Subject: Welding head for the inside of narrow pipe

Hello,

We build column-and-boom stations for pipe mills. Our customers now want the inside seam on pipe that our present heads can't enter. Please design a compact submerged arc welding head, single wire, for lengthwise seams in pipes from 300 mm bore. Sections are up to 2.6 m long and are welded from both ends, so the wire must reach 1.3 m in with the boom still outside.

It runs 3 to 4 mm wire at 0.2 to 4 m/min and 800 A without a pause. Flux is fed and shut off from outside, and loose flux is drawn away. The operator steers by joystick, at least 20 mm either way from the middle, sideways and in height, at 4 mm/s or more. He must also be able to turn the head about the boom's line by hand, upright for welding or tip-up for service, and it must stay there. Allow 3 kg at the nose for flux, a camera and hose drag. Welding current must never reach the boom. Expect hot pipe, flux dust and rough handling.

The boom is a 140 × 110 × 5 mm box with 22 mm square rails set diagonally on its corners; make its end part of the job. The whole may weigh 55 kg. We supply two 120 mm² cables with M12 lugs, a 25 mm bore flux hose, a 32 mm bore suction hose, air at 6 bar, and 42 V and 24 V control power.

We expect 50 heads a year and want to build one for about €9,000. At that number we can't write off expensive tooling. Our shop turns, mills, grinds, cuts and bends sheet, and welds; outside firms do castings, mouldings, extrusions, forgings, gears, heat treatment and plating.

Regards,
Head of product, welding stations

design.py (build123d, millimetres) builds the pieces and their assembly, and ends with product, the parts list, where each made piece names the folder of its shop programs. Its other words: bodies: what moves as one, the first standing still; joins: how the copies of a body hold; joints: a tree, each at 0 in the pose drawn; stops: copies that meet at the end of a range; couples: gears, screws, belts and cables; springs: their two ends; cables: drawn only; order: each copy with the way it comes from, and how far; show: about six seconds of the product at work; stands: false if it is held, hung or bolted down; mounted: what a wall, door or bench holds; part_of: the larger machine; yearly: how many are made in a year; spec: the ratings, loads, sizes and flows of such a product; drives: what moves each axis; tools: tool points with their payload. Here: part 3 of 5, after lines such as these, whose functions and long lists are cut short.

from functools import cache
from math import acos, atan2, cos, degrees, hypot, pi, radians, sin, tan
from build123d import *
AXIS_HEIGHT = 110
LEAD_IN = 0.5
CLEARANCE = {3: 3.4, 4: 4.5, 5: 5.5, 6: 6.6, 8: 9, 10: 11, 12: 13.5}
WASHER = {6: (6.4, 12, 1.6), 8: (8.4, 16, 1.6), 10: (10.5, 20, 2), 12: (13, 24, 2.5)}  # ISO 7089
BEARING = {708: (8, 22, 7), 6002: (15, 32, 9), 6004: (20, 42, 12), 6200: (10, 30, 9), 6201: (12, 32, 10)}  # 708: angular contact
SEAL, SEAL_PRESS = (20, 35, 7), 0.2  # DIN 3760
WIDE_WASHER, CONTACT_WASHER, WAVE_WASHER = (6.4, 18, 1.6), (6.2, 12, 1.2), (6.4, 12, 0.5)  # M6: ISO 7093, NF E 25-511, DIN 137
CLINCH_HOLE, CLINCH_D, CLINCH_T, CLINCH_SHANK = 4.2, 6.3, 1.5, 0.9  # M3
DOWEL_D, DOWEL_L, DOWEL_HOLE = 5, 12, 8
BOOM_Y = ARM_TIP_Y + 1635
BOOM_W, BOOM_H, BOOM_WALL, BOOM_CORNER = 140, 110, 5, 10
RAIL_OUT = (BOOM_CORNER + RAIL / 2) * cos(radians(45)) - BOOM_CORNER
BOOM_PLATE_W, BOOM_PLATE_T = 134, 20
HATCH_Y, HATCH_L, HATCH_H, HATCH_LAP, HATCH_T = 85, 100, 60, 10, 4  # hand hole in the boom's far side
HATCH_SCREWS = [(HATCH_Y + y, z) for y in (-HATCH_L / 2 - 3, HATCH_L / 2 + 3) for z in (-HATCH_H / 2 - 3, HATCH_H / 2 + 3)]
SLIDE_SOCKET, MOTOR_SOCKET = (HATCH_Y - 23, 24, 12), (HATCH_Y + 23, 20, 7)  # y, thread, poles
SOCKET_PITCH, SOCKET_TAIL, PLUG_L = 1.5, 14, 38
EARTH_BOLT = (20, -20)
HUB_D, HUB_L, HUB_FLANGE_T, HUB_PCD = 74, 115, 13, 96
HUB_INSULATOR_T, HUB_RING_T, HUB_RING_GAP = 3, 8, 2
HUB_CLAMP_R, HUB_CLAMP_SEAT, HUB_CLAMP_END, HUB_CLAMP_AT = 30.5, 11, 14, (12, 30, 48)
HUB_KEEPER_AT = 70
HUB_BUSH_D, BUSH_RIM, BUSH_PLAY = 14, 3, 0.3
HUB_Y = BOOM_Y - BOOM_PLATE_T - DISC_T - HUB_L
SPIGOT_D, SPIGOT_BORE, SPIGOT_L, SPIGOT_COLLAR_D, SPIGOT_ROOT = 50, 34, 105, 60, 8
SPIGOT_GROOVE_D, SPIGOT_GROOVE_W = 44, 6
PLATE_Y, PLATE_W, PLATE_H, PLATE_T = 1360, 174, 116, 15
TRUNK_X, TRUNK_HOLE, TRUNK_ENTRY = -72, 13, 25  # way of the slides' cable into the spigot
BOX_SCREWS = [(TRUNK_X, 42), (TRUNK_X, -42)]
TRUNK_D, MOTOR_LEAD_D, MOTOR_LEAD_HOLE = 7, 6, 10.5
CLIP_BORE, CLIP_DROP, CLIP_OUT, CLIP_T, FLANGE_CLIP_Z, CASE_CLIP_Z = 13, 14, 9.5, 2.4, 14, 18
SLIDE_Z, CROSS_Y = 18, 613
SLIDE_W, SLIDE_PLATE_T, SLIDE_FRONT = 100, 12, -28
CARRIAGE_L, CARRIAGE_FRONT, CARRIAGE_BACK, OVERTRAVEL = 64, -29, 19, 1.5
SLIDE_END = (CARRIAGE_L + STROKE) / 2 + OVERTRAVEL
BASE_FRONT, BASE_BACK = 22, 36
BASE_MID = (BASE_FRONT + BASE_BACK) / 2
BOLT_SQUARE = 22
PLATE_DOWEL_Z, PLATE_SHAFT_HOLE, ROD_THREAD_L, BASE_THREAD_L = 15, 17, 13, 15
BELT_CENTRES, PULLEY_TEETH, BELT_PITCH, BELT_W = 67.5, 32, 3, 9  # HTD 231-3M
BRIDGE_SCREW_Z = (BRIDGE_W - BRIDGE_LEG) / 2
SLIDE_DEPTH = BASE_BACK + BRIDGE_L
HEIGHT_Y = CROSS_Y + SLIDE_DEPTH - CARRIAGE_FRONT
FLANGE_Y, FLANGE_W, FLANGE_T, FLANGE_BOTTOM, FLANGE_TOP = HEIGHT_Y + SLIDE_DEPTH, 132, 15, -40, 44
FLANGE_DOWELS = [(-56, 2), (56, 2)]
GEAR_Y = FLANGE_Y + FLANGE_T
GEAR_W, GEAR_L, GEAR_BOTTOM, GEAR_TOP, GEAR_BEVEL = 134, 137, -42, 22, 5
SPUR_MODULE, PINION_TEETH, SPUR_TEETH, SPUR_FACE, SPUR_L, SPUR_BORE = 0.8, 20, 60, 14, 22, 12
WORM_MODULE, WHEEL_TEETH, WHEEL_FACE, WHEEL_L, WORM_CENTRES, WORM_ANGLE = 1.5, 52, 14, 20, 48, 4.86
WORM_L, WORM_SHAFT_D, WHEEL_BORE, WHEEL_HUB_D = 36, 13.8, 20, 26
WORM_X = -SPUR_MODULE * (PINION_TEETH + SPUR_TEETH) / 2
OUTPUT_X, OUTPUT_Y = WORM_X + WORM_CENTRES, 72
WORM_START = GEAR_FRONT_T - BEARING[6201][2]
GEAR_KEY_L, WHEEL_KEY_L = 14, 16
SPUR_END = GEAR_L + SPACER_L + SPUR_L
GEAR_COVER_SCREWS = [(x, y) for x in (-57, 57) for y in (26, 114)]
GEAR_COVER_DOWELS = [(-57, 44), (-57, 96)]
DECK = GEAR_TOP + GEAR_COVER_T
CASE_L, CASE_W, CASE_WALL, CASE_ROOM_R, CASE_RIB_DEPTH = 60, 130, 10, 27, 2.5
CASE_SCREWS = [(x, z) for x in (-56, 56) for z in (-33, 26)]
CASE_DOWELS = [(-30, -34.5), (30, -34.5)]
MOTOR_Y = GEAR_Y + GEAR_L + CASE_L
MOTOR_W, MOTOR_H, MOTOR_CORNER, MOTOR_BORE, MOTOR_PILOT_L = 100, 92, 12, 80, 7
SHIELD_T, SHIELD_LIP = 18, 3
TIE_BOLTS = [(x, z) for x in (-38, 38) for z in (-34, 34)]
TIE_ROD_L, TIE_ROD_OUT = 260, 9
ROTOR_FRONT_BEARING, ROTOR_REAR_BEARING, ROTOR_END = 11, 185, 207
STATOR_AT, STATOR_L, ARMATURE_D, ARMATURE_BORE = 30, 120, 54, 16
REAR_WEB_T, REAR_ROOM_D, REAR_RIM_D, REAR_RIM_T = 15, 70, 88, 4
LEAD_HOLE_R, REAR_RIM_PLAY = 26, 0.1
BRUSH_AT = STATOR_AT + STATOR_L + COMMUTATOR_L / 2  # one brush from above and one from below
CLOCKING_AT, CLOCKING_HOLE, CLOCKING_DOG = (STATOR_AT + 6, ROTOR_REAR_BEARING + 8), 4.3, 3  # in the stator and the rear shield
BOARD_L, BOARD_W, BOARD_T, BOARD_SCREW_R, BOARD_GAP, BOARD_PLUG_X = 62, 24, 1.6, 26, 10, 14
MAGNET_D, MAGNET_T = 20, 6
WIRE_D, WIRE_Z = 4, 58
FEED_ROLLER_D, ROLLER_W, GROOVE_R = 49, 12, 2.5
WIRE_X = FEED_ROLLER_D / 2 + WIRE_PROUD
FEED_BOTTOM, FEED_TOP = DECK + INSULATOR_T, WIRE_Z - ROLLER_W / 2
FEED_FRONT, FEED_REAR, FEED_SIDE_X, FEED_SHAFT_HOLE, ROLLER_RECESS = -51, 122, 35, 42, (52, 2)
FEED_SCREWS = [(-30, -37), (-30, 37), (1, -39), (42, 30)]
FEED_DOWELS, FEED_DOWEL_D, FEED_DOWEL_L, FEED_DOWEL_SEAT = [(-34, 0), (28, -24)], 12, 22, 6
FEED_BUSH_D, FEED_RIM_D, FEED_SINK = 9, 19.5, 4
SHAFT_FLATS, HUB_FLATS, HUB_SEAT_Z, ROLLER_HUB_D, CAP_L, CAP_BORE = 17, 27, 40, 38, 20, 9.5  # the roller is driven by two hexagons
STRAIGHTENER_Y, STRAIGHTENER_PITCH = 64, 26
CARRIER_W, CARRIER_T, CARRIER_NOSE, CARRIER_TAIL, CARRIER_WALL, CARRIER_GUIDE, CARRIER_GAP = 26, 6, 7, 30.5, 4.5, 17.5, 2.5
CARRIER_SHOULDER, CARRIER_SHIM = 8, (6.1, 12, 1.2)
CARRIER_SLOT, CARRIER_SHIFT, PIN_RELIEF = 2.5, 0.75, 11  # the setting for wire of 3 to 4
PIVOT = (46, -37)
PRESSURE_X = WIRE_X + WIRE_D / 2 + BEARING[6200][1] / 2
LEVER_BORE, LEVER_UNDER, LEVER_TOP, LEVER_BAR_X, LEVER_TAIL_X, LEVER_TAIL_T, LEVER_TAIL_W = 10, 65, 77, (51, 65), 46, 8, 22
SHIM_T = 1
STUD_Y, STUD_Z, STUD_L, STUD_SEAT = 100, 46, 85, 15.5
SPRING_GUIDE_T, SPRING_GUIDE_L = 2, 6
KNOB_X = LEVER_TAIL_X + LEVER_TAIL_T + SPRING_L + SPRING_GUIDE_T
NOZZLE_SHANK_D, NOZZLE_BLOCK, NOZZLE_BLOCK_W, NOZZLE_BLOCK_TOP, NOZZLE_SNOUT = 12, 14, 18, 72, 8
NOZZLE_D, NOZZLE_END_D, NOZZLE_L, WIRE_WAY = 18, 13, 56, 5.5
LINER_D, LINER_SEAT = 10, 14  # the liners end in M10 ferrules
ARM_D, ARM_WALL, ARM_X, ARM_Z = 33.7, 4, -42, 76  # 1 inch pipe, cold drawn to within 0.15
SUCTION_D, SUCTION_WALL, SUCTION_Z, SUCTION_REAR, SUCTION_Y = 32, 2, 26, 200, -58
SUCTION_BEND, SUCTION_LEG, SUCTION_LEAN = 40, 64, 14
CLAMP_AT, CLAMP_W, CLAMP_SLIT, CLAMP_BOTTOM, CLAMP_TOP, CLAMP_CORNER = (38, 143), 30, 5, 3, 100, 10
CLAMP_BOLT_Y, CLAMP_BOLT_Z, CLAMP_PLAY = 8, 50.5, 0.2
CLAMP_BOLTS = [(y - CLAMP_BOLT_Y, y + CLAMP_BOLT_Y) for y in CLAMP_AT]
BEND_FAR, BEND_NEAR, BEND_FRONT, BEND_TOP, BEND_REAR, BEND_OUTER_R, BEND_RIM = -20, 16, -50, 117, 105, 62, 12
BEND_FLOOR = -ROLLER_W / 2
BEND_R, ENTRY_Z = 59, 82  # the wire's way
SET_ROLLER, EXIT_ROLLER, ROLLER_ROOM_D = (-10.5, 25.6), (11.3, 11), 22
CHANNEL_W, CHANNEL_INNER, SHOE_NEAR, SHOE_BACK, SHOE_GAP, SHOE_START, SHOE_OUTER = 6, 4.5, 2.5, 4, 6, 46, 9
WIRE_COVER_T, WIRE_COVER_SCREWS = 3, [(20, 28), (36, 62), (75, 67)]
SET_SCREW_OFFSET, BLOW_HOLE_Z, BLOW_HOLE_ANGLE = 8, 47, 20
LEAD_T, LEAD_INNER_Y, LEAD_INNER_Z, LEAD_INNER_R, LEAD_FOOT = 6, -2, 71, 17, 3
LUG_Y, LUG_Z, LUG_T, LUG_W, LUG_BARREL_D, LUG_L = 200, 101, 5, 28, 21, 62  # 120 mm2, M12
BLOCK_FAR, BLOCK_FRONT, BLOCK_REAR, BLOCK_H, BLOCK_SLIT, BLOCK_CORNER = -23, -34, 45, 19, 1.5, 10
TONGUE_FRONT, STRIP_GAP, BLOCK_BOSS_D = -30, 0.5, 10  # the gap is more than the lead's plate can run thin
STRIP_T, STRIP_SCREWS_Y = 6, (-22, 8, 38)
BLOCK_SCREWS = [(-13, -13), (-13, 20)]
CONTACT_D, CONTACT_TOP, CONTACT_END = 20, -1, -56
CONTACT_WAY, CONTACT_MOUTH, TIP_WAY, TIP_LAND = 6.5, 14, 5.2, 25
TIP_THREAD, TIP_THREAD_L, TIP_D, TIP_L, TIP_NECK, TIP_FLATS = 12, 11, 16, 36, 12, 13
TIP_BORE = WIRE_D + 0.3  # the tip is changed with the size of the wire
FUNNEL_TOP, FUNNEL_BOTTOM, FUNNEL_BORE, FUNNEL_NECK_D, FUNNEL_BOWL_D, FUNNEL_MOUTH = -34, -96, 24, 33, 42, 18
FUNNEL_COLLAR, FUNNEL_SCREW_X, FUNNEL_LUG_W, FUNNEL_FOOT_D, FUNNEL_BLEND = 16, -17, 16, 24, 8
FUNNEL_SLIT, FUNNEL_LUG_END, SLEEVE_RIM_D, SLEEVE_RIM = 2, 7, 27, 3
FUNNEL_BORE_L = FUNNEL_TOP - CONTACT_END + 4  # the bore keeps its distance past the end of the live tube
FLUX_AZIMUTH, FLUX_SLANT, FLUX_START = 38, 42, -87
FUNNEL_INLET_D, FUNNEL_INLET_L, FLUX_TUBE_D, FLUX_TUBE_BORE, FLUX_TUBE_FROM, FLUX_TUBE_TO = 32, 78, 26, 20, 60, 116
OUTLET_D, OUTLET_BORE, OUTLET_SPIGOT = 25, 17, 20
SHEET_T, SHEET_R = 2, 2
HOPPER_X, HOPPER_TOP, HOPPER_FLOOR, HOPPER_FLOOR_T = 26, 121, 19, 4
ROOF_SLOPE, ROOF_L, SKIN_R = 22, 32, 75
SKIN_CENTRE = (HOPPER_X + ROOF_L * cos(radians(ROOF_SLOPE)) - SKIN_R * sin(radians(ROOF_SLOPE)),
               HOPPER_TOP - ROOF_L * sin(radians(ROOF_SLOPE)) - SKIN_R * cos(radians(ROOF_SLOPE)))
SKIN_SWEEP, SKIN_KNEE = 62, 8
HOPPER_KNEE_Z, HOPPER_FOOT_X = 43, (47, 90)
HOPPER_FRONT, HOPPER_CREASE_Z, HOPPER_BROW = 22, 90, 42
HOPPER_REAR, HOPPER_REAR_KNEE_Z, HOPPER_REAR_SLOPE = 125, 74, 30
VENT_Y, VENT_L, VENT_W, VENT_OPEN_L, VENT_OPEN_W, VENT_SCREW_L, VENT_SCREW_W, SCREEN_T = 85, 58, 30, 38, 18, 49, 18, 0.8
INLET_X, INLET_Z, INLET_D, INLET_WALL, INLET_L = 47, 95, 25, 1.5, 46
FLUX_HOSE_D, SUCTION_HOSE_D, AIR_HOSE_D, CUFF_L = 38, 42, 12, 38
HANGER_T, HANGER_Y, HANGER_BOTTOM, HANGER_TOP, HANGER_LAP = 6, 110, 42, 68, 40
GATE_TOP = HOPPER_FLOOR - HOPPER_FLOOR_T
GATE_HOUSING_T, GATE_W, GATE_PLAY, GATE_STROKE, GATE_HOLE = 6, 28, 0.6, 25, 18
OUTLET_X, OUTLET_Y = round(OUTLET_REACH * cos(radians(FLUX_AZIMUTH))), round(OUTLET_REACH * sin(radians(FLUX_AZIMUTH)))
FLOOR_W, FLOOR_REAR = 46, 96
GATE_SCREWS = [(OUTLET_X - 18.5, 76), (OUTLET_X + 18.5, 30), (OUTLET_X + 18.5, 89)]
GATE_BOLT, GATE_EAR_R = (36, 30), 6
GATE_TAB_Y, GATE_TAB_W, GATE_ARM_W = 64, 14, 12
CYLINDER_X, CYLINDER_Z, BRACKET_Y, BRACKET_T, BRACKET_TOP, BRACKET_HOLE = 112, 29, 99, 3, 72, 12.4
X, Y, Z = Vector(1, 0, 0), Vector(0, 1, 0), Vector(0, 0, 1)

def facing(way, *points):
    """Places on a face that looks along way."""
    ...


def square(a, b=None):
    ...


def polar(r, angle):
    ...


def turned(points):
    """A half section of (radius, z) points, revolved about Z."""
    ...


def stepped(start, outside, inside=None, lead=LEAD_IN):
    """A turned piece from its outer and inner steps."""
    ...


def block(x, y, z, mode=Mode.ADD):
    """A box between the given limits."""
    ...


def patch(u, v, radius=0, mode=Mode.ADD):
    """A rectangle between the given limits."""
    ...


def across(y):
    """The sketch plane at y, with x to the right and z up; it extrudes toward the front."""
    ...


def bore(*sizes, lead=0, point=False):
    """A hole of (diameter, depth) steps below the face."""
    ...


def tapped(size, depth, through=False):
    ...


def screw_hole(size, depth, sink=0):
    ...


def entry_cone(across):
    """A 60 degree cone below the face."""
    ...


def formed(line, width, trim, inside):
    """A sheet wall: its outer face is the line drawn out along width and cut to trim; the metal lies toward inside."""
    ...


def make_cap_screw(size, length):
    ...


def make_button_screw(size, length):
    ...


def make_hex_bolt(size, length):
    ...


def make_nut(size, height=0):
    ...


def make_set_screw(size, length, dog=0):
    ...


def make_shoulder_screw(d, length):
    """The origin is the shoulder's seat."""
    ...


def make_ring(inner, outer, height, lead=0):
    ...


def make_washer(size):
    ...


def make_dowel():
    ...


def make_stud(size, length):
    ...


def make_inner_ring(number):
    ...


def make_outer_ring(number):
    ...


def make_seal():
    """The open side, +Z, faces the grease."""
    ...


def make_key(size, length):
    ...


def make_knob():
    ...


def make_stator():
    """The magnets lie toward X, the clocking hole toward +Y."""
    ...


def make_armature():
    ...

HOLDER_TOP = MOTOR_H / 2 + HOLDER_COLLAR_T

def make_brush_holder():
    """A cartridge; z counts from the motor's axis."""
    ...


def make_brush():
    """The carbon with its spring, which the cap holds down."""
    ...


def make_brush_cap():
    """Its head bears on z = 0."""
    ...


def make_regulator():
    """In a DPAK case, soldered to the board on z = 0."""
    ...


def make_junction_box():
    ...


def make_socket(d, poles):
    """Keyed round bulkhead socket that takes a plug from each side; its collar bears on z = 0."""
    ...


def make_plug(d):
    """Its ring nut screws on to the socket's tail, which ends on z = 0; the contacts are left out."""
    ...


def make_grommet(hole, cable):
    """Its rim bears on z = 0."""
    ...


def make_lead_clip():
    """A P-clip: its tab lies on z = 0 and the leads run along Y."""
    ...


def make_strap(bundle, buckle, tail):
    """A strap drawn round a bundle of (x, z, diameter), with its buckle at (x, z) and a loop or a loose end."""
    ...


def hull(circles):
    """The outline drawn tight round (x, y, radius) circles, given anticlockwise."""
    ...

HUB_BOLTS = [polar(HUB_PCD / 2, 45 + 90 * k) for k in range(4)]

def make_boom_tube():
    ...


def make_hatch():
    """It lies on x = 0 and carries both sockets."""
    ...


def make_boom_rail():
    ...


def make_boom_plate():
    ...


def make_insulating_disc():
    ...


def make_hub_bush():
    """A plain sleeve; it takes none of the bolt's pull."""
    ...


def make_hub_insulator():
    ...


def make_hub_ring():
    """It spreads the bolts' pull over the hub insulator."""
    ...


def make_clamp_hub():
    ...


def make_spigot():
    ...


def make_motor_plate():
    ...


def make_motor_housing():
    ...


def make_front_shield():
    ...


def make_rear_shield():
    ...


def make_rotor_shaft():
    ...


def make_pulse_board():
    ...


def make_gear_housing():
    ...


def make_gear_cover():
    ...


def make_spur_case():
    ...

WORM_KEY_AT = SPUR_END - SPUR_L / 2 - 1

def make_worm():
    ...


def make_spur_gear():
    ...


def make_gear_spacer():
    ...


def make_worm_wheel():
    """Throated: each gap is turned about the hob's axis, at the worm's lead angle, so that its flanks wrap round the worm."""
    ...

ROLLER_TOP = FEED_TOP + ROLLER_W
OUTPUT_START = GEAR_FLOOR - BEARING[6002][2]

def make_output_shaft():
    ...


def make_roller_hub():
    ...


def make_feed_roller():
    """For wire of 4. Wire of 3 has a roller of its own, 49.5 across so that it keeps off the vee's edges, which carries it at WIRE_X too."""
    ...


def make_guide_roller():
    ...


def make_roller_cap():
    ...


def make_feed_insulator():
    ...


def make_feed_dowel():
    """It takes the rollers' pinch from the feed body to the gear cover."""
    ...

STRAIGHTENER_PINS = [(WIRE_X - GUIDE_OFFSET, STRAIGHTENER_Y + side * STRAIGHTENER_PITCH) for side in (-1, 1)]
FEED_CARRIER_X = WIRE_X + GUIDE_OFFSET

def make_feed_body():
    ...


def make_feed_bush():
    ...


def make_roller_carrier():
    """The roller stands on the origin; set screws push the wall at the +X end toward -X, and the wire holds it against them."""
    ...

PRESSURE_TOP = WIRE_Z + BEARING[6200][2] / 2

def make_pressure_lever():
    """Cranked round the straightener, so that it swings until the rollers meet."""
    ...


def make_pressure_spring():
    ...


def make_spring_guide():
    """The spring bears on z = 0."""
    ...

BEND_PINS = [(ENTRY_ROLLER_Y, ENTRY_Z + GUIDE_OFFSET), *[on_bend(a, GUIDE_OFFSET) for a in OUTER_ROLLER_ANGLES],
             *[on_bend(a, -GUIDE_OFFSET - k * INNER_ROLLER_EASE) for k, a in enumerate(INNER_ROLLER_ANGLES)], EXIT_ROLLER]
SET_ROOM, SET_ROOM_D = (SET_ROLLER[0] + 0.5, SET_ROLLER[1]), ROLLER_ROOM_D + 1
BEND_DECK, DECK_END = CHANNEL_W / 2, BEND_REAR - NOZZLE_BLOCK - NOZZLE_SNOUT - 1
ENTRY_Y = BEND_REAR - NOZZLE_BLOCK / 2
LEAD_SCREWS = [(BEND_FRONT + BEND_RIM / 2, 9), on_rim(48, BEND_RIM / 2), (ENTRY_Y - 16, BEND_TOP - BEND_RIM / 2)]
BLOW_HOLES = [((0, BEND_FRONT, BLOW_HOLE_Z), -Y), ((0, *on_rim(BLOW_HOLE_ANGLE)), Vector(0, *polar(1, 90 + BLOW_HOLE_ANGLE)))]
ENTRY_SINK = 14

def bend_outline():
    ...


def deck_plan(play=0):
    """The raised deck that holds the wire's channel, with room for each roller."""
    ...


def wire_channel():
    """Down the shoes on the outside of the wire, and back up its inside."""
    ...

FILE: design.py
def make_bend_body():
    cheek = BEND_FLOOR - BEND_FAR
    with BuildPart() as part:
        extrude(Plane.YZ.offset(BEND_FAR) * bend_outline(), amount=BEND_NEAR - BEND_FAR, dir=X)
        with BuildSketch(Plane.YZ.offset(BEND_FLOOR)) as room:
            patch((BEND_FRONT + BEND_RIM, BEND_REAR - NOZZLE_BLOCK), (-10, BEND_TOP - BEND_RIM))
            fillet(room.vertices().sort_by_distance((BEND_FRONT, BEND_TOP))[0], BEND_OUTER_R - BEND_RIM)
            fillet(room.vertices().sort_by_distance((BEND_REAR, BEND_TOP))[0], 6.5)
        extrude(amount=BEND_NEAR - BEND_FLOOR, mode=Mode.SUBTRACT)
        extrude(Plane.YZ.offset(BEND_FLOOR) * deck_plan(), amount=BEND_DECK - BEND_FLOOR, dir=X)
        extrude(Plane.YZ * wire_channel(), amount=CHANNEL_W / 2, both=True, mode=Mode.SUBTRACT)
        with BuildSketch(Plane.YZ.offset(BEND_FLOOR - CARRIER_T)):
            half = CARRIER_W / 2 + 0.1
            patch((SET_ROLLER[0] - CARRIER_TAIL - 1, SET_ROLLER[0] - CARRIER_NOSE + CARRIER_GAP), (SET_ROLLER[1] - half, SET_ROLLER[1] + half), 4.1)
            with Locations(SET_ROOM):
                Circle(SET_ROOM_D / 2)
        extrude(amount=BEND_NEAR - BEND_FLOOR + CARRIER_T, mode=Mode.SUBTRACT)
        with facing(X, *[(BEND_DECK, y, z) for y, z in WIRE_COVER_SCREWS]):
            tapped(4, 7)
        with facing(X, *[(BEND_FLOOR, y, z) for y, z in BEND_PINS]):
            tapped(6, cheek, through=True)
        with facing(-X, *[(BEND_FAR, y, CLAMP_BOLT_Z) for y in CLAMP_BOLTS[0]]):
            tapped(6, 11)
        with facing(X, (BEND_FLOOR - CARRIER_T, SET_ROLLER[0] - CARRIER_GUIDE, SET_ROLLER[1])):
            tapped(5, cheek - CARRIER_T, through=True)
        with facing(X, (BEND_FLOOR - CARRIER_T, SET_ROLLER[0] + CARRIER_SHIFT, SET_ROLLER[1])):
            bore((PIN_RELIEF, cheek - CARRIER_T))
        with facing(X, *[(BEND_NEAR, y, z) for y, z in LEAD_SCREWS]):
            tapped(4, 8)
        with facing(-Y, *[(0, BEND_FRONT, SET_ROLLER[1] + side * SET_SCREW_OFFSET) for side in (-1, 1)]):
            tapped(6, BEND_RIM, through=True)
        for point, way in BLOW_HOLES:  # for blowing out wire dust
            with facing(way, point):
                tapped(5, BEND_RIM + 1, through=True)
        with facing(Y, (0, BEND_REAR, ENTRY_Z)):
            bore((NOZZLE_SHANK_D, NOZZLE_BLOCK), lead=LEAD_IN)
        with facing(Z, (0, ENTRY_Y, BEND_TOP)):
            bore((CLEARANCE[6], ENTRY_SINK), (6, BEND_TOP - ENTRY_Z))
        with facing(-Z, *[(x, y, 0) for x, y in BLOCK_SCREWS]):
            tapped(5, 8)
    return part.part


def make_wire_cover():
    """It closes the wire's channel."""
    with BuildPart() as part:
        with BuildSketch(Plane.YZ):
            add(deck_plan(0.5))
            with Locations(SET_ROOM):
                Circle(SET_ROOM_D / 2 + 0.5, mode=Mode.SUBTRACT)
            patch((BEND_FRONT, BEND_REAR), (0, 1), mode=Mode.SUBTRACT)
            with Locations(*WIRE_COVER_SCREWS):
                Circle(CLEARANCE[4] / 2, mode=Mode.SUBTRACT)
        extrude(amount=WIRE_COVER_T)
    return part.part


def make_current_lead():
    """Its tongue lies between block and strip, under all three screws."""
    tail, tongue = LUG_Y + 14, -BLOCK_H
    with BuildPart() as part:
        with BuildSketch(Plane.YZ) as outline:
            Polygon((BEND_FRONT, LEAD_FOOT), (TONGUE_FRONT, LEAD_FOOT), (TONGUE_FRONT, tongue), (BLOCK_REAR, tongue), (BLOCK_REAR, 0),
                    (LEAD_INNER_Y, 0), (LEAD_INNER_Y, LEAD_INNER_Z), (tail, LEAD_INNER_Z), (tail, BEND_TOP), (BEND_FRONT, BEND_TOP), align=None)
            fillet(outline.vertices().sort_by_distance((BEND_FRONT, BEND_TOP))[0], BEND_OUTER_R)
            fillet(outline.vertices().sort_by_distance((LEAD_INNER_Y, LEAD_INNER_Z))[0], LEAD_INNER_R)
            fillet(outline.vertices().filter_by(lambda v: v.X > LUG_Y), 10)
            fillet(outline.vertices().filter_by(lambda v: v.Y < LEAD_FOOT + 1), 1.5)
        extrude(amount=LEAD_T)
        with facing(X, *[(LEAD_T, y, z) for y, z in LEAD_SCREWS]):
            screw_hole(4, LEAD_T)
        with facing(X, *[(LEAD_T, y, -BLOCK_H / 2) for y in STRIP_SCREWS_Y[::2]]):
            screw_hole(6, LEAD_T)
        with facing(X, (LEAD_T, STRIP_SCREWS_Y[1], -BLOCK_H / 2)):
            bore((BLOCK_BOSS_D + 0.5, LEAD_T))
        with facing(X, (LEAD_T, LUG_Y, LUG_Z)):
            screw_hole(12, LEAD_T)
    return part.part


BLOCK_NEAR = BEND_NEAR + LEAD_T


def make_contact_block():
    near, middle = BLOCK_NEAR - STRIP_GAP, -BLOCK_H / 2  # the strip bears on the lead's tongue first
    with BuildPart() as part:
        with BuildSketch() as outline:
            patch((BLOCK_FAR, near), (BLOCK_FRONT, BLOCK_REAR))
            corner, *others = outline.vertices().sort_by_distance((BLOCK_FAR, BLOCK_FRONT))
            fillet(others, 1.5)
            fillet(outline.vertices().sort_by_distance(corner)[0], BLOCK_CORNER)
        extrude(amount=-BLOCK_H)
        block((BEND_NEAR, BLOCK_NEAR), (TONGUE_FRONT - 0.5, BLOCK_REAR), (-BLOCK_H, 0), Mode.SUBTRACT)
        with BuildSketch(Plane.YZ.offset(BEND_NEAR)):  # thread for the screw over the tube
            with Locations((STRIP_SCREWS_Y[1], middle)):
                Circle(BLOCK_BOSS_D / 2)
        extrude(amount=LEAD_T - STRIP_GAP)
        bore((CONTACT_D, BLOCK_H), lead=LEAD_IN)
        block((-BLOCK_SLIT / 2, BLOCK_SLIT / 2), (BLOCK_FRONT, 0), (-BLOCK_H, 0), Mode.SUBTRACT)
        with facing(-Z, *[(x, y, -BLOCK_H) for x, y in BLOCK_SCREWS]):
            screw_hole(5, BLOCK_H, 6)
        with facing(X, *[(BEND_NEAR, y, middle) for y in STRIP_SCREWS_Y[::2]]):
            bore((CLEARANCE[6], BEND_NEAR), (6, BEND_NEAR - BLOCK_FAR))
        with facing(X, (near, STRIP_SCREWS_Y[1], middle)):
            tapped(6, near - BLOCK_FAR, through=True)
    return part.part


def make_contact_strip():
    with BuildPart() as part:
        with BuildSketch(Plane.YZ):
            patch((BLOCK_FRONT, BLOCK_REAR), (-BLOCK_H, 0), 1.5)
        extrude(amount=STRIP_T)
        with facing(X, *[(STRIP_T, y, -BLOCK_H / 2) for y in STRIP_SCREWS_Y]):
            screw_hole(6, STRIP_T)
    return part.part


def make_contact_tube():
    length = CONTACT_TOP - CONTACT_END
    with BuildPart() as part:
        add(stepped(0, [(CONTACT_D - 0.02, length)]))
        with facing(-Z, (0, 0, 0)):
            tapped(TIP_THREAD, TIP_THREAD_L + 3)
        with facing(Z, (0, 0, length)):
            bore((CONTACT_WAY, length))
            entry_cone(CONTACT_MOUTH)
    return part.part


def tip_blank():
    r, thread = TIP_D / 2, TIP_THREAD / 2
    with BuildPart() as part:
        add(turned([(0, -TIP_L), (4.5, -TIP_L), (r, -TIP_NECK), (r, 0), (thread - 1.3, 0), (thread - 1.3, 3), (thread, 3), (thread, TIP_THREAD_L - 1), (thread - 1, TIP_THREAD_L), (0, TIP_THREAD_L)]))
        with facing(Z, (0, 0, TIP_THREAD_L)):
            bore((TIP_BORE, TIP_L + TIP_THREAD_L))
            bore((TIP_WAY, TIP_L + TIP_THREAD_L - TIP_LAND), point=True)
            entry_cone(CONTACT_WAY + 1)
    return part.part


def make_contact_tip():
    with BuildPart() as part:
        add(tip_blank())
        for side in (-1, 1):
            block((side * TIP_FLATS / 2, side * TIP_D), (-TIP_D, TIP_D), (-TIP_L, -2), Mode.SUBTRACT)
    return part.part


def funnel_sleeve_blank():
    return stepped(-FUNNEL_COLLAR, [(FUNNEL_BORE - 0.02, 0), (SLEEVE_RIM_D, SLEEVE_RIM)], [(CONTACT_D, SLEEVE_RIM)], 0.3)


def make_funnel_sleeve():
    with BuildPart() as part:
        add(funnel_sleeve_blank())
        block((0, FUNNEL_BORE), (-FUNNEL_SLIT / 2, FUNNEL_SLIT / 2), (-FUNNEL_COLLAR, SLEEVE_RIM), Mode.SUBTRACT)
    return part.part


# ---------------------------------------------------------------- flux funnel, hopper and gate

FLUX_WAY = Plane(origin=(0, 0, FLUX_START), x_dir=(cos(radians(FLUX_SLANT)), 0, -sin(radians(FLUX_SLANT))), z_dir=(sin(radians(FLUX_SLANT)), 0, cos(radians(FLUX_SLANT))))
FUNNEL_SCREW_Z = FUNNEL_TOP - FUNNEL_COLLAR / 2


def funnel_outside():
    neck, bowl, foot, inlet = FUNNEL_NECK_D / 2, FUNNEL_BOWL_D / 2, FUNNEL_FOOT_D / 2, FUNNEL_INLET_D / 2
    under = FUNNEL_TOP - FUNNEL_COLLAR
    with BuildPart() as part:
        with BuildSketch(Plane.XZ):
            with BuildLine():
                Polyline((-neck, FUNNEL_TOP), (0, FUNNEL_TOP), (0, FUNNEL_BOTTOM), (-foot, FUNNEL_BOTTOM))
                Spline((-foot, FUNNEL_BOTTOM), (-bowl, FUNNEL_BOTTOM + 19), (-neck - 0.5, under - 2), (-neck, FUNNEL_TOP), tangents=[(-0.8, 1), (0, 1)])
            make_face()
        revolve(axis=Axis.Z)
        with BuildSketch(Plane(origin=FLUX_WAY.origin, x_dir=FLUX_WAY.x_dir, z_dir=-Y)):
            with BuildLine():
                Polyline((inlet, FUNNEL_INLET_L), (0, FUNNEL_INLET_L), (0, 0), (10, 0))
                Spline((10, 0), (inlet - 0.3, 22), (inlet, 50), (inlet, FUNNEL_INLET_L), tangents=[(0.6, 1), (0, 1)])
            make_face()
        revolve(axis=Axis(FLUX_WAY.origin, FLUX_WAY.z_dir))
        fillet(part.edges(Select.NEW), FUNNEL_BLEND)
        with BuildSketch(Plane.XZ):
            patch((FUNNEL_SCREW_X - FUNNEL_LUG_END, 0), (under, FUNNEL_TOP), 4)
        extrude(amount=FUNNEL_LUG_W / 2, both=True)
        with BuildSketch(Plane.XZ):  # window on the contact tip
            add(hull([(-8, under - 7, 7), (-40, under - 15, 15)]))
        extrude(amount=FUNNEL_BOWL_D, both=True, mode=Mode.SUBTRACT)
    return part.part


def funnel_core(more=0):
    """The upright way round the contact tip."""
    r = FUNNEL_BORE / 2 - 1
    return turned([(0, FUNNEL_TOP + more), (r, FUNNEL_TOP + more), (r, FUNNEL_BOTTOM + 8), (FUNNEL_MOUTH / 2, FUNNEL_BOTTOM), (0, FUNNEL_BOTTOM)])


def make_flux_funnel():
    with BuildPart() as part:
        add(funnel_outside())
        add(funnel_core(), mode=Mode.SUBTRACT)
        with facing(Z, (0, 0, FUNNEL_TOP)):
            bore((FUNNEL_BORE, FUNNEL_BORE_L))
        with Locations(FLUX_WAY.offset(FUNNEL_INLET_L)):
            bore((FLUX_TUBE_D + 0.5, FUNNEL_INLET_L - FLUX_TUBE_FROM), (FLUX_TUBE_BORE, FUNNEL_INLET_L - 9), point=True)
        block((-FUNNEL_BOWL_D, 0), (-FUNNEL_SLIT / 2, FUNNEL_SLIT / 2), (FUNNEL_TOP - FUNNEL_COLLAR - 7, FUNNEL_TOP), Mode.SUBTRACT)
        with facing(-Y, (FUNNEL_SCREW_X, -FUNNEL_NECK_D / 2, FUNNEL_SCREW_Z)):
            bore((10, FUNNEL_NECK_D / 2 - FUNNEL_LUG_W / 2 + 2), (CLEARANCE[5], FUNNEL_NECK_D / 2), (5, FUNNEL_NECK_D))
    return part.part


def roof(along, y):
    """A place on the hopper's sloping roof."""
    x, z = polar(along, -ROOF_SLOPE)
    return Plane(origin=(HOPPER_X + x, y, HOPPER_TOP + z), x_dir=(cos(radians(ROOF_SLOPE)), 0, -sin(radians(ROOF_SLOPE))), z_dir=(sin(radians(ROOF_SLOPE)), 0, cos(radians(ROOF_SLOPE))))


VENT = roof(ROOF_L / 2, VENT_Y)
HOPPER_MIDDLE = (60, 65, 65)
OUTER_R = SHEET_R + SHEET_T


def skin_line():
    """Roof, rolled flank and lower slope, seen from the front."""
    start, end = 90 - ROOF_SLOPE, 90 - ROOF_SLOPE - SKIN_SWEEP
    first, last = (Vector(SKIN_CENTRE) + polar(SKIN_R, a) for a in (start, end))
    with BuildLine() as line:
        Line((HOPPER_X, HOPPER_TOP), first)
        CenterArc(SKIN_CENTRE, SKIN_R, start, -SKIN_SWEEP)
        FilletPolyline(last, last + polar(SKIN_KNEE, end - 90), (HOPPER_FOOT_X[1], HOPPER_FLOOR), radius=OUTER_R)
    return line.line


def inner_line(top=HOPPER_TOP - 3):
    with BuildLine() as line:
        FilletPolyline((HOPPER_X, top), (HOPPER_X, HOPPER_KNEE_Z), (HOPPER_FOOT_X[0], HOPPER_FLOOR), radius=OUTER_R)
    return line.line


def end_line(rear, inset=0, bottom=HOPPER_FLOOR):
    """The front or rear wall seen from the side, as (y, z) corners; inset moves it toward the inside."""
    top = HOPPER_TOP + 5
    if rear:
        y, knee = HOPPER_REAR - inset, HOPPER_REAR_KNEE_Z + inset * tan(radians(HOPPER_REAR_SLOPE / 2))
        return [(y, top), (y, knee), (y - (knee - bottom) * tan(radians(HOPPER_REAR_SLOPE)), bottom)]
    y, knee = HOPPER_FRONT + inset, HOPPER_CREASE_Z - inset * tan(radians(HOPPER_BROW / 2))
    return [(y, bottom), (y, knee), (y + (top - knee) * tan(radians(HOPPER_BROW)), top)]


def between_ends(rear_inset):
    with BuildPart() as room:
        with BuildSketch(Plane.YZ):
            Polygon(*end_line(False, SHEET_T, 0), *end_line(True, rear_inset, 0), align=None)
        extrude(amount=150)
    return room.part


def hopper_section():
    with BuildPart() as prism:
        with BuildSketch(across(150)):
            with BuildLine():
                add(skin_line())
                add(inner_line(HOPPER_TOP))
                Line(*[(x, HOPPER_FLOOR) for x in HOPPER_FOOT_X])
            make_face()
        extrude(amount=150)
    return prism.part


def make_hopper_skin():
    with BuildPart() as part:
        add(formed(Plane.XZ * skin_line(), 150 * Y, between_ends(SHEET_T + 0.5), HOPPER_MIDDLE))
        with BuildSketch(VENT):
            RectangleRounded(VENT_OPEN_W, VENT_OPEN_L, 4)
        extrude(amount=-SHEET_T, mode=Mode.SUBTRACT)
        with Locations(VENT):
            with GridLocations(VENT_SCREW_W, VENT_SCREW_L, 2, 2):
                bore((CLINCH_HOLE, SHEET_T))
    return part.part


def make_hopper_side():
    return formed(Plane.XZ * inner_line(), 150 * Y, between_ends(SHEET_T), HOPPER_MIDDLE)


def end_wall_line(rear):
    with BuildLine() as line:
        FilletPolyline(*end_line(rear), radius=OUTER_R)
    return line.line


def hopper_end(rear):
    return formed(Plane.YZ * end_wall_line(rear), 150 * X, hopper_section(), HOPPER_MIDDLE)


def make_hopper_front():
    return hopper_end(False)


def make_hopper_rear():
    with BuildPart() as part:
        add(hopper_end(True))
        with facing(Y, (INLET_X, HOPPER_REAR, INLET_Z)):
            bore((INLET_D - 2 * INLET_WALL, SHEET_T))
    return part.part


def gate_plan(front):
    """Outline of the hopper's floor and of the gate housing, with the ear for their bolt."""
    left, (x, y) = OUTLET_X - FLOOR_W / 2, GATE_BOLT
    with BuildSketch() as plan:
        Polygon((x - GATE_EAR_R, front), (left + FLOOR_W, front), (left + FLOOR_W, FLOOR_REAR), (left, FLOOR_REAR), (left, y + GATE_EAR_R), (x - GATE_EAR_R, y + GATE_EAR_R), align=None)
        fillet(plan.vertices().filter_by(lambda v: v.X > left + 1 or v.Y > FLOOR_REAR - 1), 2)
        fillet(plan.vertices().filter_by(lambda v: v.X < left + 1 and v.Y < y + GATE_EAR_R + 1), GATE_EAR_R + 0.2)
    return plan.sketch


def make_hopper_floor():
    with BuildPart() as part:
        with BuildSketch():
            add(gate_plan(HOPPER_FRONT - 1))
            with Locations((OUTLET_X, OUTLET_Y)):
                Circle(GATE_HOLE / 2, mode=Mode.SUBTRACT)
        extrude(amount=HOPPER_FLOOR_T)
        with facing(-Z, *GATE_SCREWS, GATE_BOLT):
            tapped(4, HOPPER_FLOOR_T, through=True)
    return part.part


def make_hopper_inlet():
    return make_ring(INLET_D - 2 * INLET_WALL, INLET_D, INLET_L)


def make_vent_frame():
    with BuildPart() as part:
        with BuildSketch():
            RectangleRounded(VENT_W, VENT_L, 4)
            RectangleRounded(VENT_OPEN_W + 4, VENT_OPEN_L, 4, mode=Mode.SUBTRACT)
            with GridLocations(VENT_SCREW_W, VENT_SCREW_L, 2, 2):
                Circle(CLEARANCE[3] / 2, mode=Mode.SUBTRACT)
        extrude(amount=SHEET_T)
    return part.part


HANGER_END = CLAMP_AT[1] + CLAMP_W / 2 + 2


def hanger_line():
    """The face that lies on the hopper, seen from above."""
    t = HANGER_T
    with BuildLine() as line:
        FilletPolyline((HOPPER_X, HANGER_Y - HANGER_LAP), (HOPPER_X, HANGER_Y + t), (BEND_FAR + t, HANGER_Y + t), (BEND_FAR + t, HANGER_END), radius=[3 * t, 2 * t])
    return line.line


def hanger_blank():
    with BuildPart() as part:
        with BuildSketch(Plane.XY.offset(HANGER_BOTTOM)):
            with BuildLine():
                add(hanger_line())
                offset(amount=HANGER_T, side=Side.LEFT)
            make_face()
        extrude(amount=HANGER_TOP - HANGER_BOTTOM)
    return part.part


def make_hanger():
    """A Z of sheet from the hopper's side to the rear arm clamp."""
    with BuildPart() as part:
        add(hanger_blank())
        with facing(X, *[(BEND_FAR + HANGER_T, y, CLAMP_BOLT_Z) for y in CLAMP_BOLTS[1]]):
            screw_hole(6, HANGER_T)
    return part.part


def make_cylinder_bracket():
    with BuildPart() as part:
        with BuildSketch(across(BRACKET_T)):
            add(hull([(CYLINDER_X, CYLINDER_Z, 11), (CYLINDER_X + 7, CYLINDER_Z + 16, 4), (CYLINDER_X - 16, BRACKET_TOP - 1, 3), (CYLINDER_X - 16, CYLINDER_Z + 16, 3)]))
            with Locations(SKIN_CENTRE):
                Circle(SKIN_R + 0.1, mode=Mode.SUBTRACT)
            with Locations((CYLINDER_X, CYLINDER_Z)):
                Circle(BRACKET_HOLE / 2, mode=Mode.SUBTRACT)
        extrude(amount=BRACKET_T)
    return part.part


GATE_ARM_Y = GATE_TAB_Y + OUTER_R

def make_gate_housing():
    right, depth = OUTLET_X + FLOOR_W / 2, (-SHEET_T - GATE_PLAY, 0)
    with BuildPart() as part:
        extrude(gate_plan(HOPPER_FRONT + 1), amount=-GATE_HOUSING_T)
        block((OUTLET_X - GATE_W / 2, OUTLET_X + GATE_W / 2), (0, 2 * FLOOR_REAR), depth, Mode.SUBTRACT)
        block((OUTLET_X, right), (GATE_ARM_Y - GATE_STROKE - 2, GATE_ARM_Y + GATE_ARM_W), depth, Mode.SUBTRACT)
        with Locations((OUTLET_X, OUTLET_Y)):
            bore((GATE_HOLE, GATE_HOUSING_T))
        with Locations(*GATE_SCREWS, GATE_BOLT):
            screw_hole(4, GATE_HOUSING_T)
    return part.part


GATE_UNDER = GATE_TOP - SHEET_T - GATE_PLAY / 2
GATE_TAB_TOP = CYLINDER_Z - GATE_UNDER + 8


def make_gate():
    """The blade lies on z = 0."""
    half, tab = (GATE_W - GATE_PLAY) / 2, (CYLINDER_X - GATE_TAB_W / 2, CYLINDER_X + GATE_TAB_W / 2)
    height = CYLINDER_Z - GATE_UNDER
    with BuildPart() as part:
        with BuildSketch():
            patch((OUTLET_X - half, OUTLET_X + half), (OUTLET_Y - 14, OUTLET_Y + GATE_STROKE + 15), 2)
            patch((OUTLET_X, tab[1]), (GATE_ARM_Y, GATE_ARM_Y + GATE_ARM_W))
            with Locations((OUTLET_X, OUTLET_Y + GATE_STROKE)):
                Circle(GATE_HOLE / 2, mode=Mode.SUBTRACT)
        extrude(amount=SHEET_T)
        with BuildSketch(Plane.YZ.offset(tab[0])):
            with Locations((GATE_ARM_Y, OUTER_R)):
                Circle(OUTER_R)
                Circle(SHEET_R, mode=Mode.SUBTRACT)
                Rectangle(OUTER_R, OUTER_R, align=(Align.MAX, Align.MAX), mode=Mode.INTERSECT)
            patch((GATE_TAB_Y, GATE_TAB_Y + SHEET_T), (OUTER_R, GATE_TAB_TOP))
        extrude(amount=GATE_TAB_W)
        with facing(-Y, (CYLINDER_X, GATE_TAB_Y, height)):
            screw_hole(4, SHEET_T)
    return part.part


OUTLET_L = (GATE_TOP - GATE_HOUSING_T - FLUX_START) / cos(radians(FLUX_SLANT)) - FLUX_TUBE_TO


def outlet_blank():
    return stepped(-OUTLET_SPIGOT, [(FLUX_TUBE_BORE, 0), (OUTLET_D, OUTLET_L + 13)], [(OUTLET_BORE, OUTLET_L + 13)], 0.3)


def make_outlet_pipe():
    with BuildPart() as part:
        add(outlet_blank())
        split(bisect_by=Plane(origin=(0, 0, OUTLET_L), z_dir=(-sin(radians(FLUX_SLANT)), 0, cos(radians(FLUX_SLANT)))), keep=Keep.BOTTOM)
    return part.part


# ---------------------------------------------------------------- places

def point(x, y, z):
    return [x, y, z + AXIS_HEIGHT]


def at(x=0, y=0, z=0, way=Z):
    """The place at x, y, z above the rotary axis, with Z turned along way."""
    return Pos(*point(x, y, z)) * turn_to(way)


def turn_to(way):
    return Location(Plane(origin=(0, 0, 0), x_dir=X if abs(way.X) < 0.5 else -way.X * Z, z_dir=way))


def on(x=0, y=0, z=0, way=Z):
    """The same within a slide or the feed."""
    return Pos(x, y, z) * turn_to(way)


def key_on(d, z, side=1):
    return Location(Plane(origin=(side * d / 2, 0, z), x_dir=Z, z_dir=side * X))


HEIGHT, CROSS = at(0, HEIGHT_Y, SLIDE_Z) * Rot(0, -90, 0), at(0, CROSS_Y, SLIDE_Z)
SLIDES = (HEIGHT, CROSS)
GEARBOX, FEED = at(0, GEAR_Y), at(OUTPUT_X, GEAR_Y + OUTPUT_Y)
WORM, MOTOR, HUB = at(WORM_X, GEAR_Y, 0, Y), at(0, MOTOR_Y, 0, Y), at(0, HUB_Y, 0, Y)
REAR_SHIELD = MOTOR * Pos(0, 0, ROTOR_REAR_BEARING)
FEED_CARRIER = FEED * Pos(FEED_CARRIER_X, STRAIGHTENER_Y, FEED_TOP)
BEND_CARRIER = at(BEND_FLOOR, *SET_ROLLER) * Location(Plane(origin=(0, 0, 0), x_dir=-Y, z_dir=X))
ROLLER_SEATS = [*[FEED * Pos(x, y, FEED_TOP) for x, y in STRAIGHTENER_PINS], FEED_CARRIER, *[at(BEND_FLOOR, y, z, X) for y, z in BEND_PINS], BEND_CARRIER]
FUNNEL = at() * Rot(0, 0, FLUX_AZIMUTH)
FLUX = FUNNEL * Location(FLUX_WAY)
SUCTION = at(ARM_X, 0, SUCTION_Z) * Rot(0, -SUCTION_LEAN, 0)
ROOF = at() * Location(VENT)
PULLEY_AXES = (0, BELT_CENTRES)
PLATE_OUT = SLIDE_END + SLIDE_PLATE_T
RAIL_X, RAIL_Z = BOOM_W / 2 + RAIL_OUT, BOOM_H / 2 + RAIL_OUT
LUG_FACE = BEND_NEAR - LUG_T
CYLINDER_Y = BRACKET_Y + BRACKET_T
CLAMP_BACK = 2 * ARM_X - BEND_FAR
BOARD_Z = REAR_WEB_T + BOARD_GAP
TRUNK_GROMMETS = [at(TRUNK_X, PLATE_Y + PLATE_T, 0, Y), at(-SPIGOT_COLLAR_D / 2, PLATE_Y + PLATE_T + TRUNK_ENTRY, 0, -X)]
CLIP_SPOTS = [(-FLANGE_W / 2, FLANGE_Y + FLANGE_T / 2, FLANGE_CLIP_Z), (-CASE_W / 2, MOTOR_Y - CASE_L / 2, CASE_CLIP_Z)]
LEAD_CLIPS = [at(*place, -X) for place in CLIP_SPOTS]
VENT_SCREWS = square(VENT_SCREW_W / 2, VENT_SCREW_L / 2)
HATCH_X, HUB_FLANGE_AT = -BOOM_W / 2 - HATCH_T, HUB_L - HUB_FLANGE_T
BRUSHES = [MOTOR * Location(Plane(origin=(0, 0, BRUSH_AT), x_dir=Z, z_dir=side * Y)) for side in (-1, 1)]
CARRIER_PLACES = (FEED_CARRIER, BEND_CARRIER)
CLAMP_FRONTS = [y - CLAMP_W / 2 for y in CLAMP_AT]
STRIP_HEADS = [at(BLOCK_NEAR + STRIP_T, y, -BLOCK_H / 2, X) for y in STRIP_SCREWS_Y]

WORM_BEARINGS = [WORM * Pos(0, 0, z) for z in (WORM_START, GEAR_L - BEARING[6201][2])]
SCREW_BEARINGS = [slide * on(side * SLIDE_END, 0, 0, side * X) for slide in SLIDES for side in (1, -1)]

# Each dowel sits across a joint face and is pressed into the piece named; the other piece slips on
DOWEL_MIDDLE = Pos(0, 0, -DOWEL_L / 2)
DOWELS = [
    *[(GEARBOX * Pos(x, y, GEAR_TOP), "Gear housing-1") for x, y in GEAR_COVER_DOWELS],
    *[(GEARBOX * on(x, y, z, Y), host) for y, host in ((GEAR_L, "Gear housing-1"), (GEAR_L + CASE_L, "Spur case-1")) for x, z in CASE_DOWELS],
    *[(GEARBOX * on(x, 0, z, Y), "Gear housing-1") for x, z in FLANGE_DOWELS],
    *[(CROSS * on(0, CARRIAGE_FRONT, z, Y), "Arm plate-1") for z in (-BOLT_SQUARE, BOLT_SQUARE)],
]
SLIDE_DOWELS = [
    *[(on(x, SLIDE_DEPTH, 0, Y), "Bridge") for x in (-BOLT_SQUARE, BOLT_SQUARE)],
    *[(on(0, BASE_BACK, z, Y), "Bridge") for z in (-BRIDGE_SCREW_Z, BRIDGE_SCREW_Z)],
    *[(on(side * SLIDE_END, BASE_MID, z, X), "Slide base") for side in (1, -1) for z in (-PLATE_DOWEL_Z, PLATE_DOWEL_Z)],
]

# The hose bundle where the straps hold it: y, and the flux hose's x and z
FRONT_STRAP, REAR_STRAP, CABLE_STRAP_Y = (405, 70, 97), (GEAR_Y + OUTPUT_Y + FEED_REAR + 6, 93, 89), 380
AIR_OFFSETS = [polar((FLUX_HOSE_D + AIR_HOSE_D) / 2 + 0.5, angle) for angle in (52, 22)]
WELDING_CABLE_D, WELDING_CABLES_AT, LINER_AT = 20, [(-9, 105), (-30, 105)], (16, 88)


def hoses_at(x, z):
    return [(x, z, FLUX_HOSE_D + 0.6), *[(x + u, z + w, AIR_HOSE_D + 0.6) for u, w in AIR_OFFSETS[::-1]]]


def make_front_strap():
    _, x, z = FRONT_STRAP
    return make_strap([(ARM_X, ARM_Z, ARM_D), *hoses_at(x, z), (*WELDING_CABLES_AT[1], WELDING_CABLE_D + 0.6)], (x + 4, z + 26), (155, 26, 8))


def make_rear_strap():
    _, x, z = REAR_STRAP
    return make_strap([(OUTPUT_X + WIRE_X, WIRE_Z, NOZZLE_D), *hoses_at(x, z), (x, z, FLUX_HOSE_D + 0.7)], (x + 4, z + 25), (50, 13, 0.8))


def make_cable_strap():
    bundle = [(ARM_X, ARM_Z, ARM_D), (*LINER_AT, LINER_D + 0.6), *[(x, z, WELDING_CABLE_D + 0.6) for x, z in WELDING_CABLES_AT]]
    x, z = WELDING_CABLES_AT[0]
    return make_strap(bundle, (x - 4, z + WELDING_CABLE_D / 2 + 1.2), (40, 9, 0.8))


if __name__ == "__main__":
    assembly = Compound(children=[
        # boom end and rotary setting
        at(0, BOOM_Y) * make_boom_tube(),  # Boom tube-1
        *[at(x, BOOM_Y, z) * Rot(0, 45, 0) * make_boom_rail() for x, z in square(RAIL_X, RAIL_Z)],  # Boom rail
        at(0, BOOM_Y - BOOM_PLATE_T, 0, Y) * make_boom_plate(),  # Boom plate-1
        at(BOOM_W / 2, BOOM_Y + EARTH_BOLT[0], EARTH_BOLT[1], X) * make_washer(8),  # Earth washer-1
        at(BOOM_W / 2 + WASHER[8][2], BOOM_Y + EARTH_BOLT[0], EARTH_BOLT[1], X) * make_hex_bolt(8, 12),  # Earth bolt-1
        at(-BOOM_W / 2, BOOM_Y) * make_hatch(),  # Hatch-1
        *[at(HATCH_X, BOOM_Y + y, z, -X) * make_button_screw(5, 10) for y, z in HATCH_SCREWS],  # Hatch screw
        at(HATCH_X, BOOM_Y + SLIDE_SOCKET[0], 0, -X) * make_socket(*SLIDE_SOCKET[1:]),  # Socket-1
        at(HATCH_X, BOOM_Y + MOTOR_SOCKET[0], 0, -X) * make_socket(*MOTOR_SOCKET[1:]),  # Motor socket-1
        at(HATCH_X + SOCKET_TAIL, BOOM_Y + SLIDE_SOCKET[0], 0, X) * make_plug(SLIDE_SOCKET[1]),  # Slide plug-1
        at(HATCH_X + SOCKET_TAIL, BOOM_Y + MOTOR_SOCKET[0], 0, X) * make_plug(MOTOR_SOCKET[1]),  # Motor plug-1
        HUB * Pos(0, 0, HUB_L) * make_insulating_disc(),  # Insulating disc-1
        HUB * make_clamp_hub(),  # Clamp hub-1
        *[HUB * on(x, y, HUB_L, -Z) * make_hub_bush() for x, y in HUB_BOLTS],  # Hub bush
        HUB * Pos(0, 0, HUB_FLANGE_AT - HUB_INSULATOR_T) * make_hub_insulator(),  # Hub insulator-1
        HUB * Pos(0, 0, HUB_FLANGE_AT - HUB_INSULATOR_T - HUB_RING_T) * make_hub_ring(),  # Hub ring-1
        *[HUB * on(x, y, HUB_FLANGE_AT - HUB_INSULATOR_T - HUB_RING_T, -Z) * make_cap_screw(10, 60) for x, y in HUB_BOLTS],  # Hub bolt
        *[HUB * on(-HUB_CLAMP_SEAT, -HUB_CLAMP_R, z, -X) * make_cap_screw(6, 25) for z in HUB_CLAMP_AT],  # Hub clamp screw
        HUB * on(-SPIGOT_GROOVE_D / 2 - 16.5, 0, HUB_KEEPER_AT, -X) * make_set_screw(8, 16, 4),  # Keeper screw-1
        at(0, PLATE_Y + PLATE_T, 0, Y) * make_spigot(),  # Spigot-1
        at(0, PLATE_Y) * make_motor_plate(),  # Motor plate-1
        at(TRUNK_X, PLATE_Y, 0, -Y) * make_junction_box(),  # Junction box-1
        *[at(x, PLATE_Y - 4, z, -Y) * make_cap_screw(4, 10) for x, z in BOX_SCREWS],  # Box screw
        *[place * make_grommet(TRUNK_HOLE, TRUNK_D) for place in TRUNK_GROMMETS],  # Trunk grommet
        *[place * make_lead_clip() for place in LEAD_CLIPS],  # Lead clip
        *[place * Pos(0, 0, CLIP_T) * make_cap_screw(4, 10) for place in LEAD_CLIPS],  # Clip screw
        # feed motor
        MOTOR * Pos(0, 0, SHIELD_T) * make_motor_housing(),  # Motor housing-1
        at(0, MOTOR_Y) * make_front_shield(),  # Front shield-1
        REAR_SHIELD * make_rear_shield(),  # Rear shield-1
        *[at(x, PLATE_Y + PLATE_T + TIE_ROD_OUT, z, Y) * make_stud(8, TIE_ROD_L) for x, z in TIE_BOLTS],  # Tie rod
        *[at(x, PLATE_Y + PLATE_T, z, Y) * make_nut(8) for x, z in TIE_BOLTS],  # Tie nut
        MOTOR * Pos(0, 0, STATOR_AT) * make_stator(),  # Stator-1
        MOTOR * Pos(0, 0, STATOR_AT) * make_armature(),  # Armature-1
        MOTOR * Rot(0, 0, 180 / PINION_TEETH) * make_rotor_shaft(),  # Rotor shaft-1
        MOTOR * on(0, 0, SHIELD_LIP + SEAL[2], -Z) * make_seal(),  # Shaft seal-1
        MOTOR * Pos(0, 0, ROTOR_FRONT_BEARING) * make_inner_ring(6004),  # Inner ring 6004-1
        MOTOR * Pos(0, 0, ROTOR_FRONT_BEARING) * make_outer_ring(6004),  # Outer ring 6004-1
        *[place * make_inner_ring(6201) for place in [REAR_SHIELD, *WORM_BEARINGS]],  # Inner ring 6201
        *[place * make_outer_ring(6201) for place in [REAR_SHIELD, *WORM_BEARINGS]],  # Outer ring 6201
        *[MOTOR * on(0, MOTOR_BORE / 2 + 10.1 - CLOCKING_DOG, along, Y) * make_set_screw(6, 10, CLOCKING_DOG) for along in CLOCKING_AT],  # Clocking screw
        *[place * make_brush_holder() for place in BRUSHES],  # Brush holder
        *[place * make_brush() for place in BRUSHES],  # Brush
        *[place * Pos(0, 0, HOLDER_TOP) * make_brush_cap() for place in BRUSHES],  # Brush cap
        REAR_SHIELD * Pos(*polar(LEAD_HOLE_R, 45), REAR_WEB_T) * make_grommet(MOTOR_LEAD_HOLE, MOTOR_LEAD_D),  # Motor grommet-1
        MOTOR * Pos(0, 0, ROTOR_END - MAGNET_T) * make_ring(8.05, MAGNET_D, MAGNET_T),  # Pulse magnet-1
        *[REAR_SHIELD * Pos(x, 0, REAR_WEB_T) * make_ring(3.2, 6, BOARD_GAP) for x in (-BOARD_SCREW_R, BOARD_SCREW_R)],  # Board spacer
        REAR_SHIELD * on(0, 0, BOARD_Z + BOARD_T, -Z) * make_pulse_board(),  # Pulse board-1
        REAR_SHIELD * Pos(-BOARD_PLUG_X, 0, BOARD_Z + BOARD_T) * make_regulator(),  # Regulator-1
        *[REAR_SHIELD * Pos(x, 0, BOARD_Z + BOARD_T) * make_cap_screw(3, 20) for x in (-BOARD_SCREW_R, BOARD_SCREW_R)],  # Board screw
        # gearbox
        GEARBOX * make_gear_housing(),  # Gear housing-1
        GEARBOX * make_gear_cover(),  # Gear cover-1
        *[GEARBOX * Pos(x, y, DECK - 5.5) * make_cap_screw(5, 14) for x, y in GEAR_COVER_SCREWS],  # Gear cover screw
        at(0, GEAR_Y + GEAR_L) * make_spur_case(),  # Spur case-1
        *[at(x, MOTOR_Y + SHIELD_T, z, Y) * make_cap_screw(6, 90) for x, z in CASE_SCREWS],  # Case screw
        *[place * DOWEL_MIDDLE * make_dowel() for place, _ in DOWELS],  # Dowel
        WORM * make_worm(),  # Worm-1
        WORM * Pos(0, 0, GEAR_L) * make_gear_spacer(),  # Gear spacer-1
        WORM * key_on(SPUR_BORE, WORM_KEY_AT) * make_key(4, GEAR_KEY_L),  # Gear key-1
        WORM * Pos(0, 0, SPUR_END - SPUR_L) * make_spur_gear(),  # Spur gear-1
        WORM * Pos(0, 0, SPUR_END) * make_ring(4.3, 18, 2),  # End washer-1
        WORM * Pos(0, 0, SPUR_END + 2) * make_cap_screw(4, 12),  # End screw-1
        FEED * make_output_shaft(),  # Output shaft-1
        FEED * key_on(WHEEL_BORE, 0) * make_key(6, WHEEL_KEY_L),  # Wheel key-1
        FEED * make_worm_wheel(),  # Worm wheel-1
        FEED * Pos(0, 0, OUTPUT_START) * make_inner_ring(6002),  # Inner ring 6002-1
        FEED * Pos(0, 0, OUTPUT_START) * make_outer_ring(6002),  # Outer ring 6002-1
        FEED * Pos(0, 0, WHEEL_L / 2) * make_inner_ring(6004),  # Inner ring 6004-2
        FEED * Pos(0, 0, WHEEL_L / 2) * make_outer_ring(6004),  # Outer ring 6004-2
        FEED * on(0, 0, GEAR_TOP + SEAL[2] + 1, -Z) * make_seal(),  # Shaft seal-2
        # wire feed
        FEED * Pos(0, 0, DECK) * make_feed_insulator(),  # Feed insulator-1
        *[FEED * Pos(x, y, DECK - FEED_DOWEL_SEAT) * make_feed_dowel() for x, y in FEED_DOWELS],  # Feed dowel
        FEED * make_feed_body(),  # Feed body-1
        *[FEED * Pos(x, y, FEED_TOP - FEED_SINK) * make_feed_bush() for x, y in FEED_SCREWS],  # Feed bush
        *[FEED * Pos(x, y, FEED_TOP - FEED_SINK + BUSH_RIM) * make_ring(*WIDE_WASHER) for x, y in FEED_SCREWS],  # Feed washer
        *[FEED * Pos(x, y, FEED_TOP - FEED_SINK + BUSH_RIM + WIDE_WASHER[2]) * make_cap_screw(6, 30) for x, y in FEED_SCREWS],  # Feed screw
        FEED * make_roller_hub(),  # Roller hub-1
        FEED * Pos(0, 0, WIRE_Z) * make_feed_roller(),  # Feed roller-1
        FEED * Pos(0, 0, ROLLER_TOP) * make_roller_cap(),  # Roller cap-1
        FEED * Pos(0, 0, ROLLER_TOP + CAP_L) * make_knob(),  # Knob-1
        FEED * make_pressure_lever(),  # Pressure lever-1
        FEED * Pos(*PIVOT, FEED_TOP) * make_shoulder_screw(LEVER_BORE, LEVER_TOP - FEED_TOP),  # Lever pivot-1
        FEED * on(PRESSURE_X, 0, PRESSURE_TOP, -Z) * make_inner_ring(6200),  # Inner ring 6200-1
        FEED * on(PRESSURE_X, 0, PRESSURE_TOP, -Z) * make_outer_ring(6200),  # Outer ring 6200-1
        FEED * on(PRESSURE_X, 0, PRESSURE_TOP - BEARING[6200][2], -Z) * make_ring(10, 16, SHIM_T),  # Pressure shim-1
        FEED * on(PRESSURE_X, 0, PRESSURE_TOP, -Z) * make_shoulder_screw(10, BEARING[6200][2] + SHIM_T),  # Pressure pin-1
        FEED * on(FEED_SIDE_X - STUD_SEAT + STUD_L, STUD_Y, STUD_Z, X) * make_stud(8, STUD_L),  # Spring stud-1
        FEED * on(LEVER_TAIL_X + LEVER_TAIL_T, STUD_Y, STUD_Z, X) * make_pressure_spring(),  # Pressure spring-1
        FEED * on(KNOB_X - SPRING_GUIDE_T, STUD_Y, STUD_Z, X) * make_spring_guide(),  # Spring guide-1
        FEED * on(KNOB_X, STUD_Y, STUD_Z, X) * make_knob(),  # Knob-2
        *[place * make_roller_carrier() for place in CARRIER_PLACES],  # Roller carrier
        *[place * Pos(CARRIER_GUIDE, 0, 0) * make_ring(*CARRIER_SHIM) for place in CARRIER_PLACES],  # Carrier shim
        *[place * Pos(CARRIER_GUIDE, 0, CARRIER_SHIM[2]) * make_ring(*WAVE_WASHER) for place in CARRIER_PLACES],  # Carrier washer
        *[place * Pos(CARRIER_GUIDE, 0, -CARRIER_T) * make_shoulder_screw(6, CARRIER_SHOULDER) for place in CARRIER_PLACES],  # Carrier screw
        *[place * Pos(0, 0, ROLLER_W / 2) * make_guide_roller() for place in ROLLER_SEATS],  # Guide roller
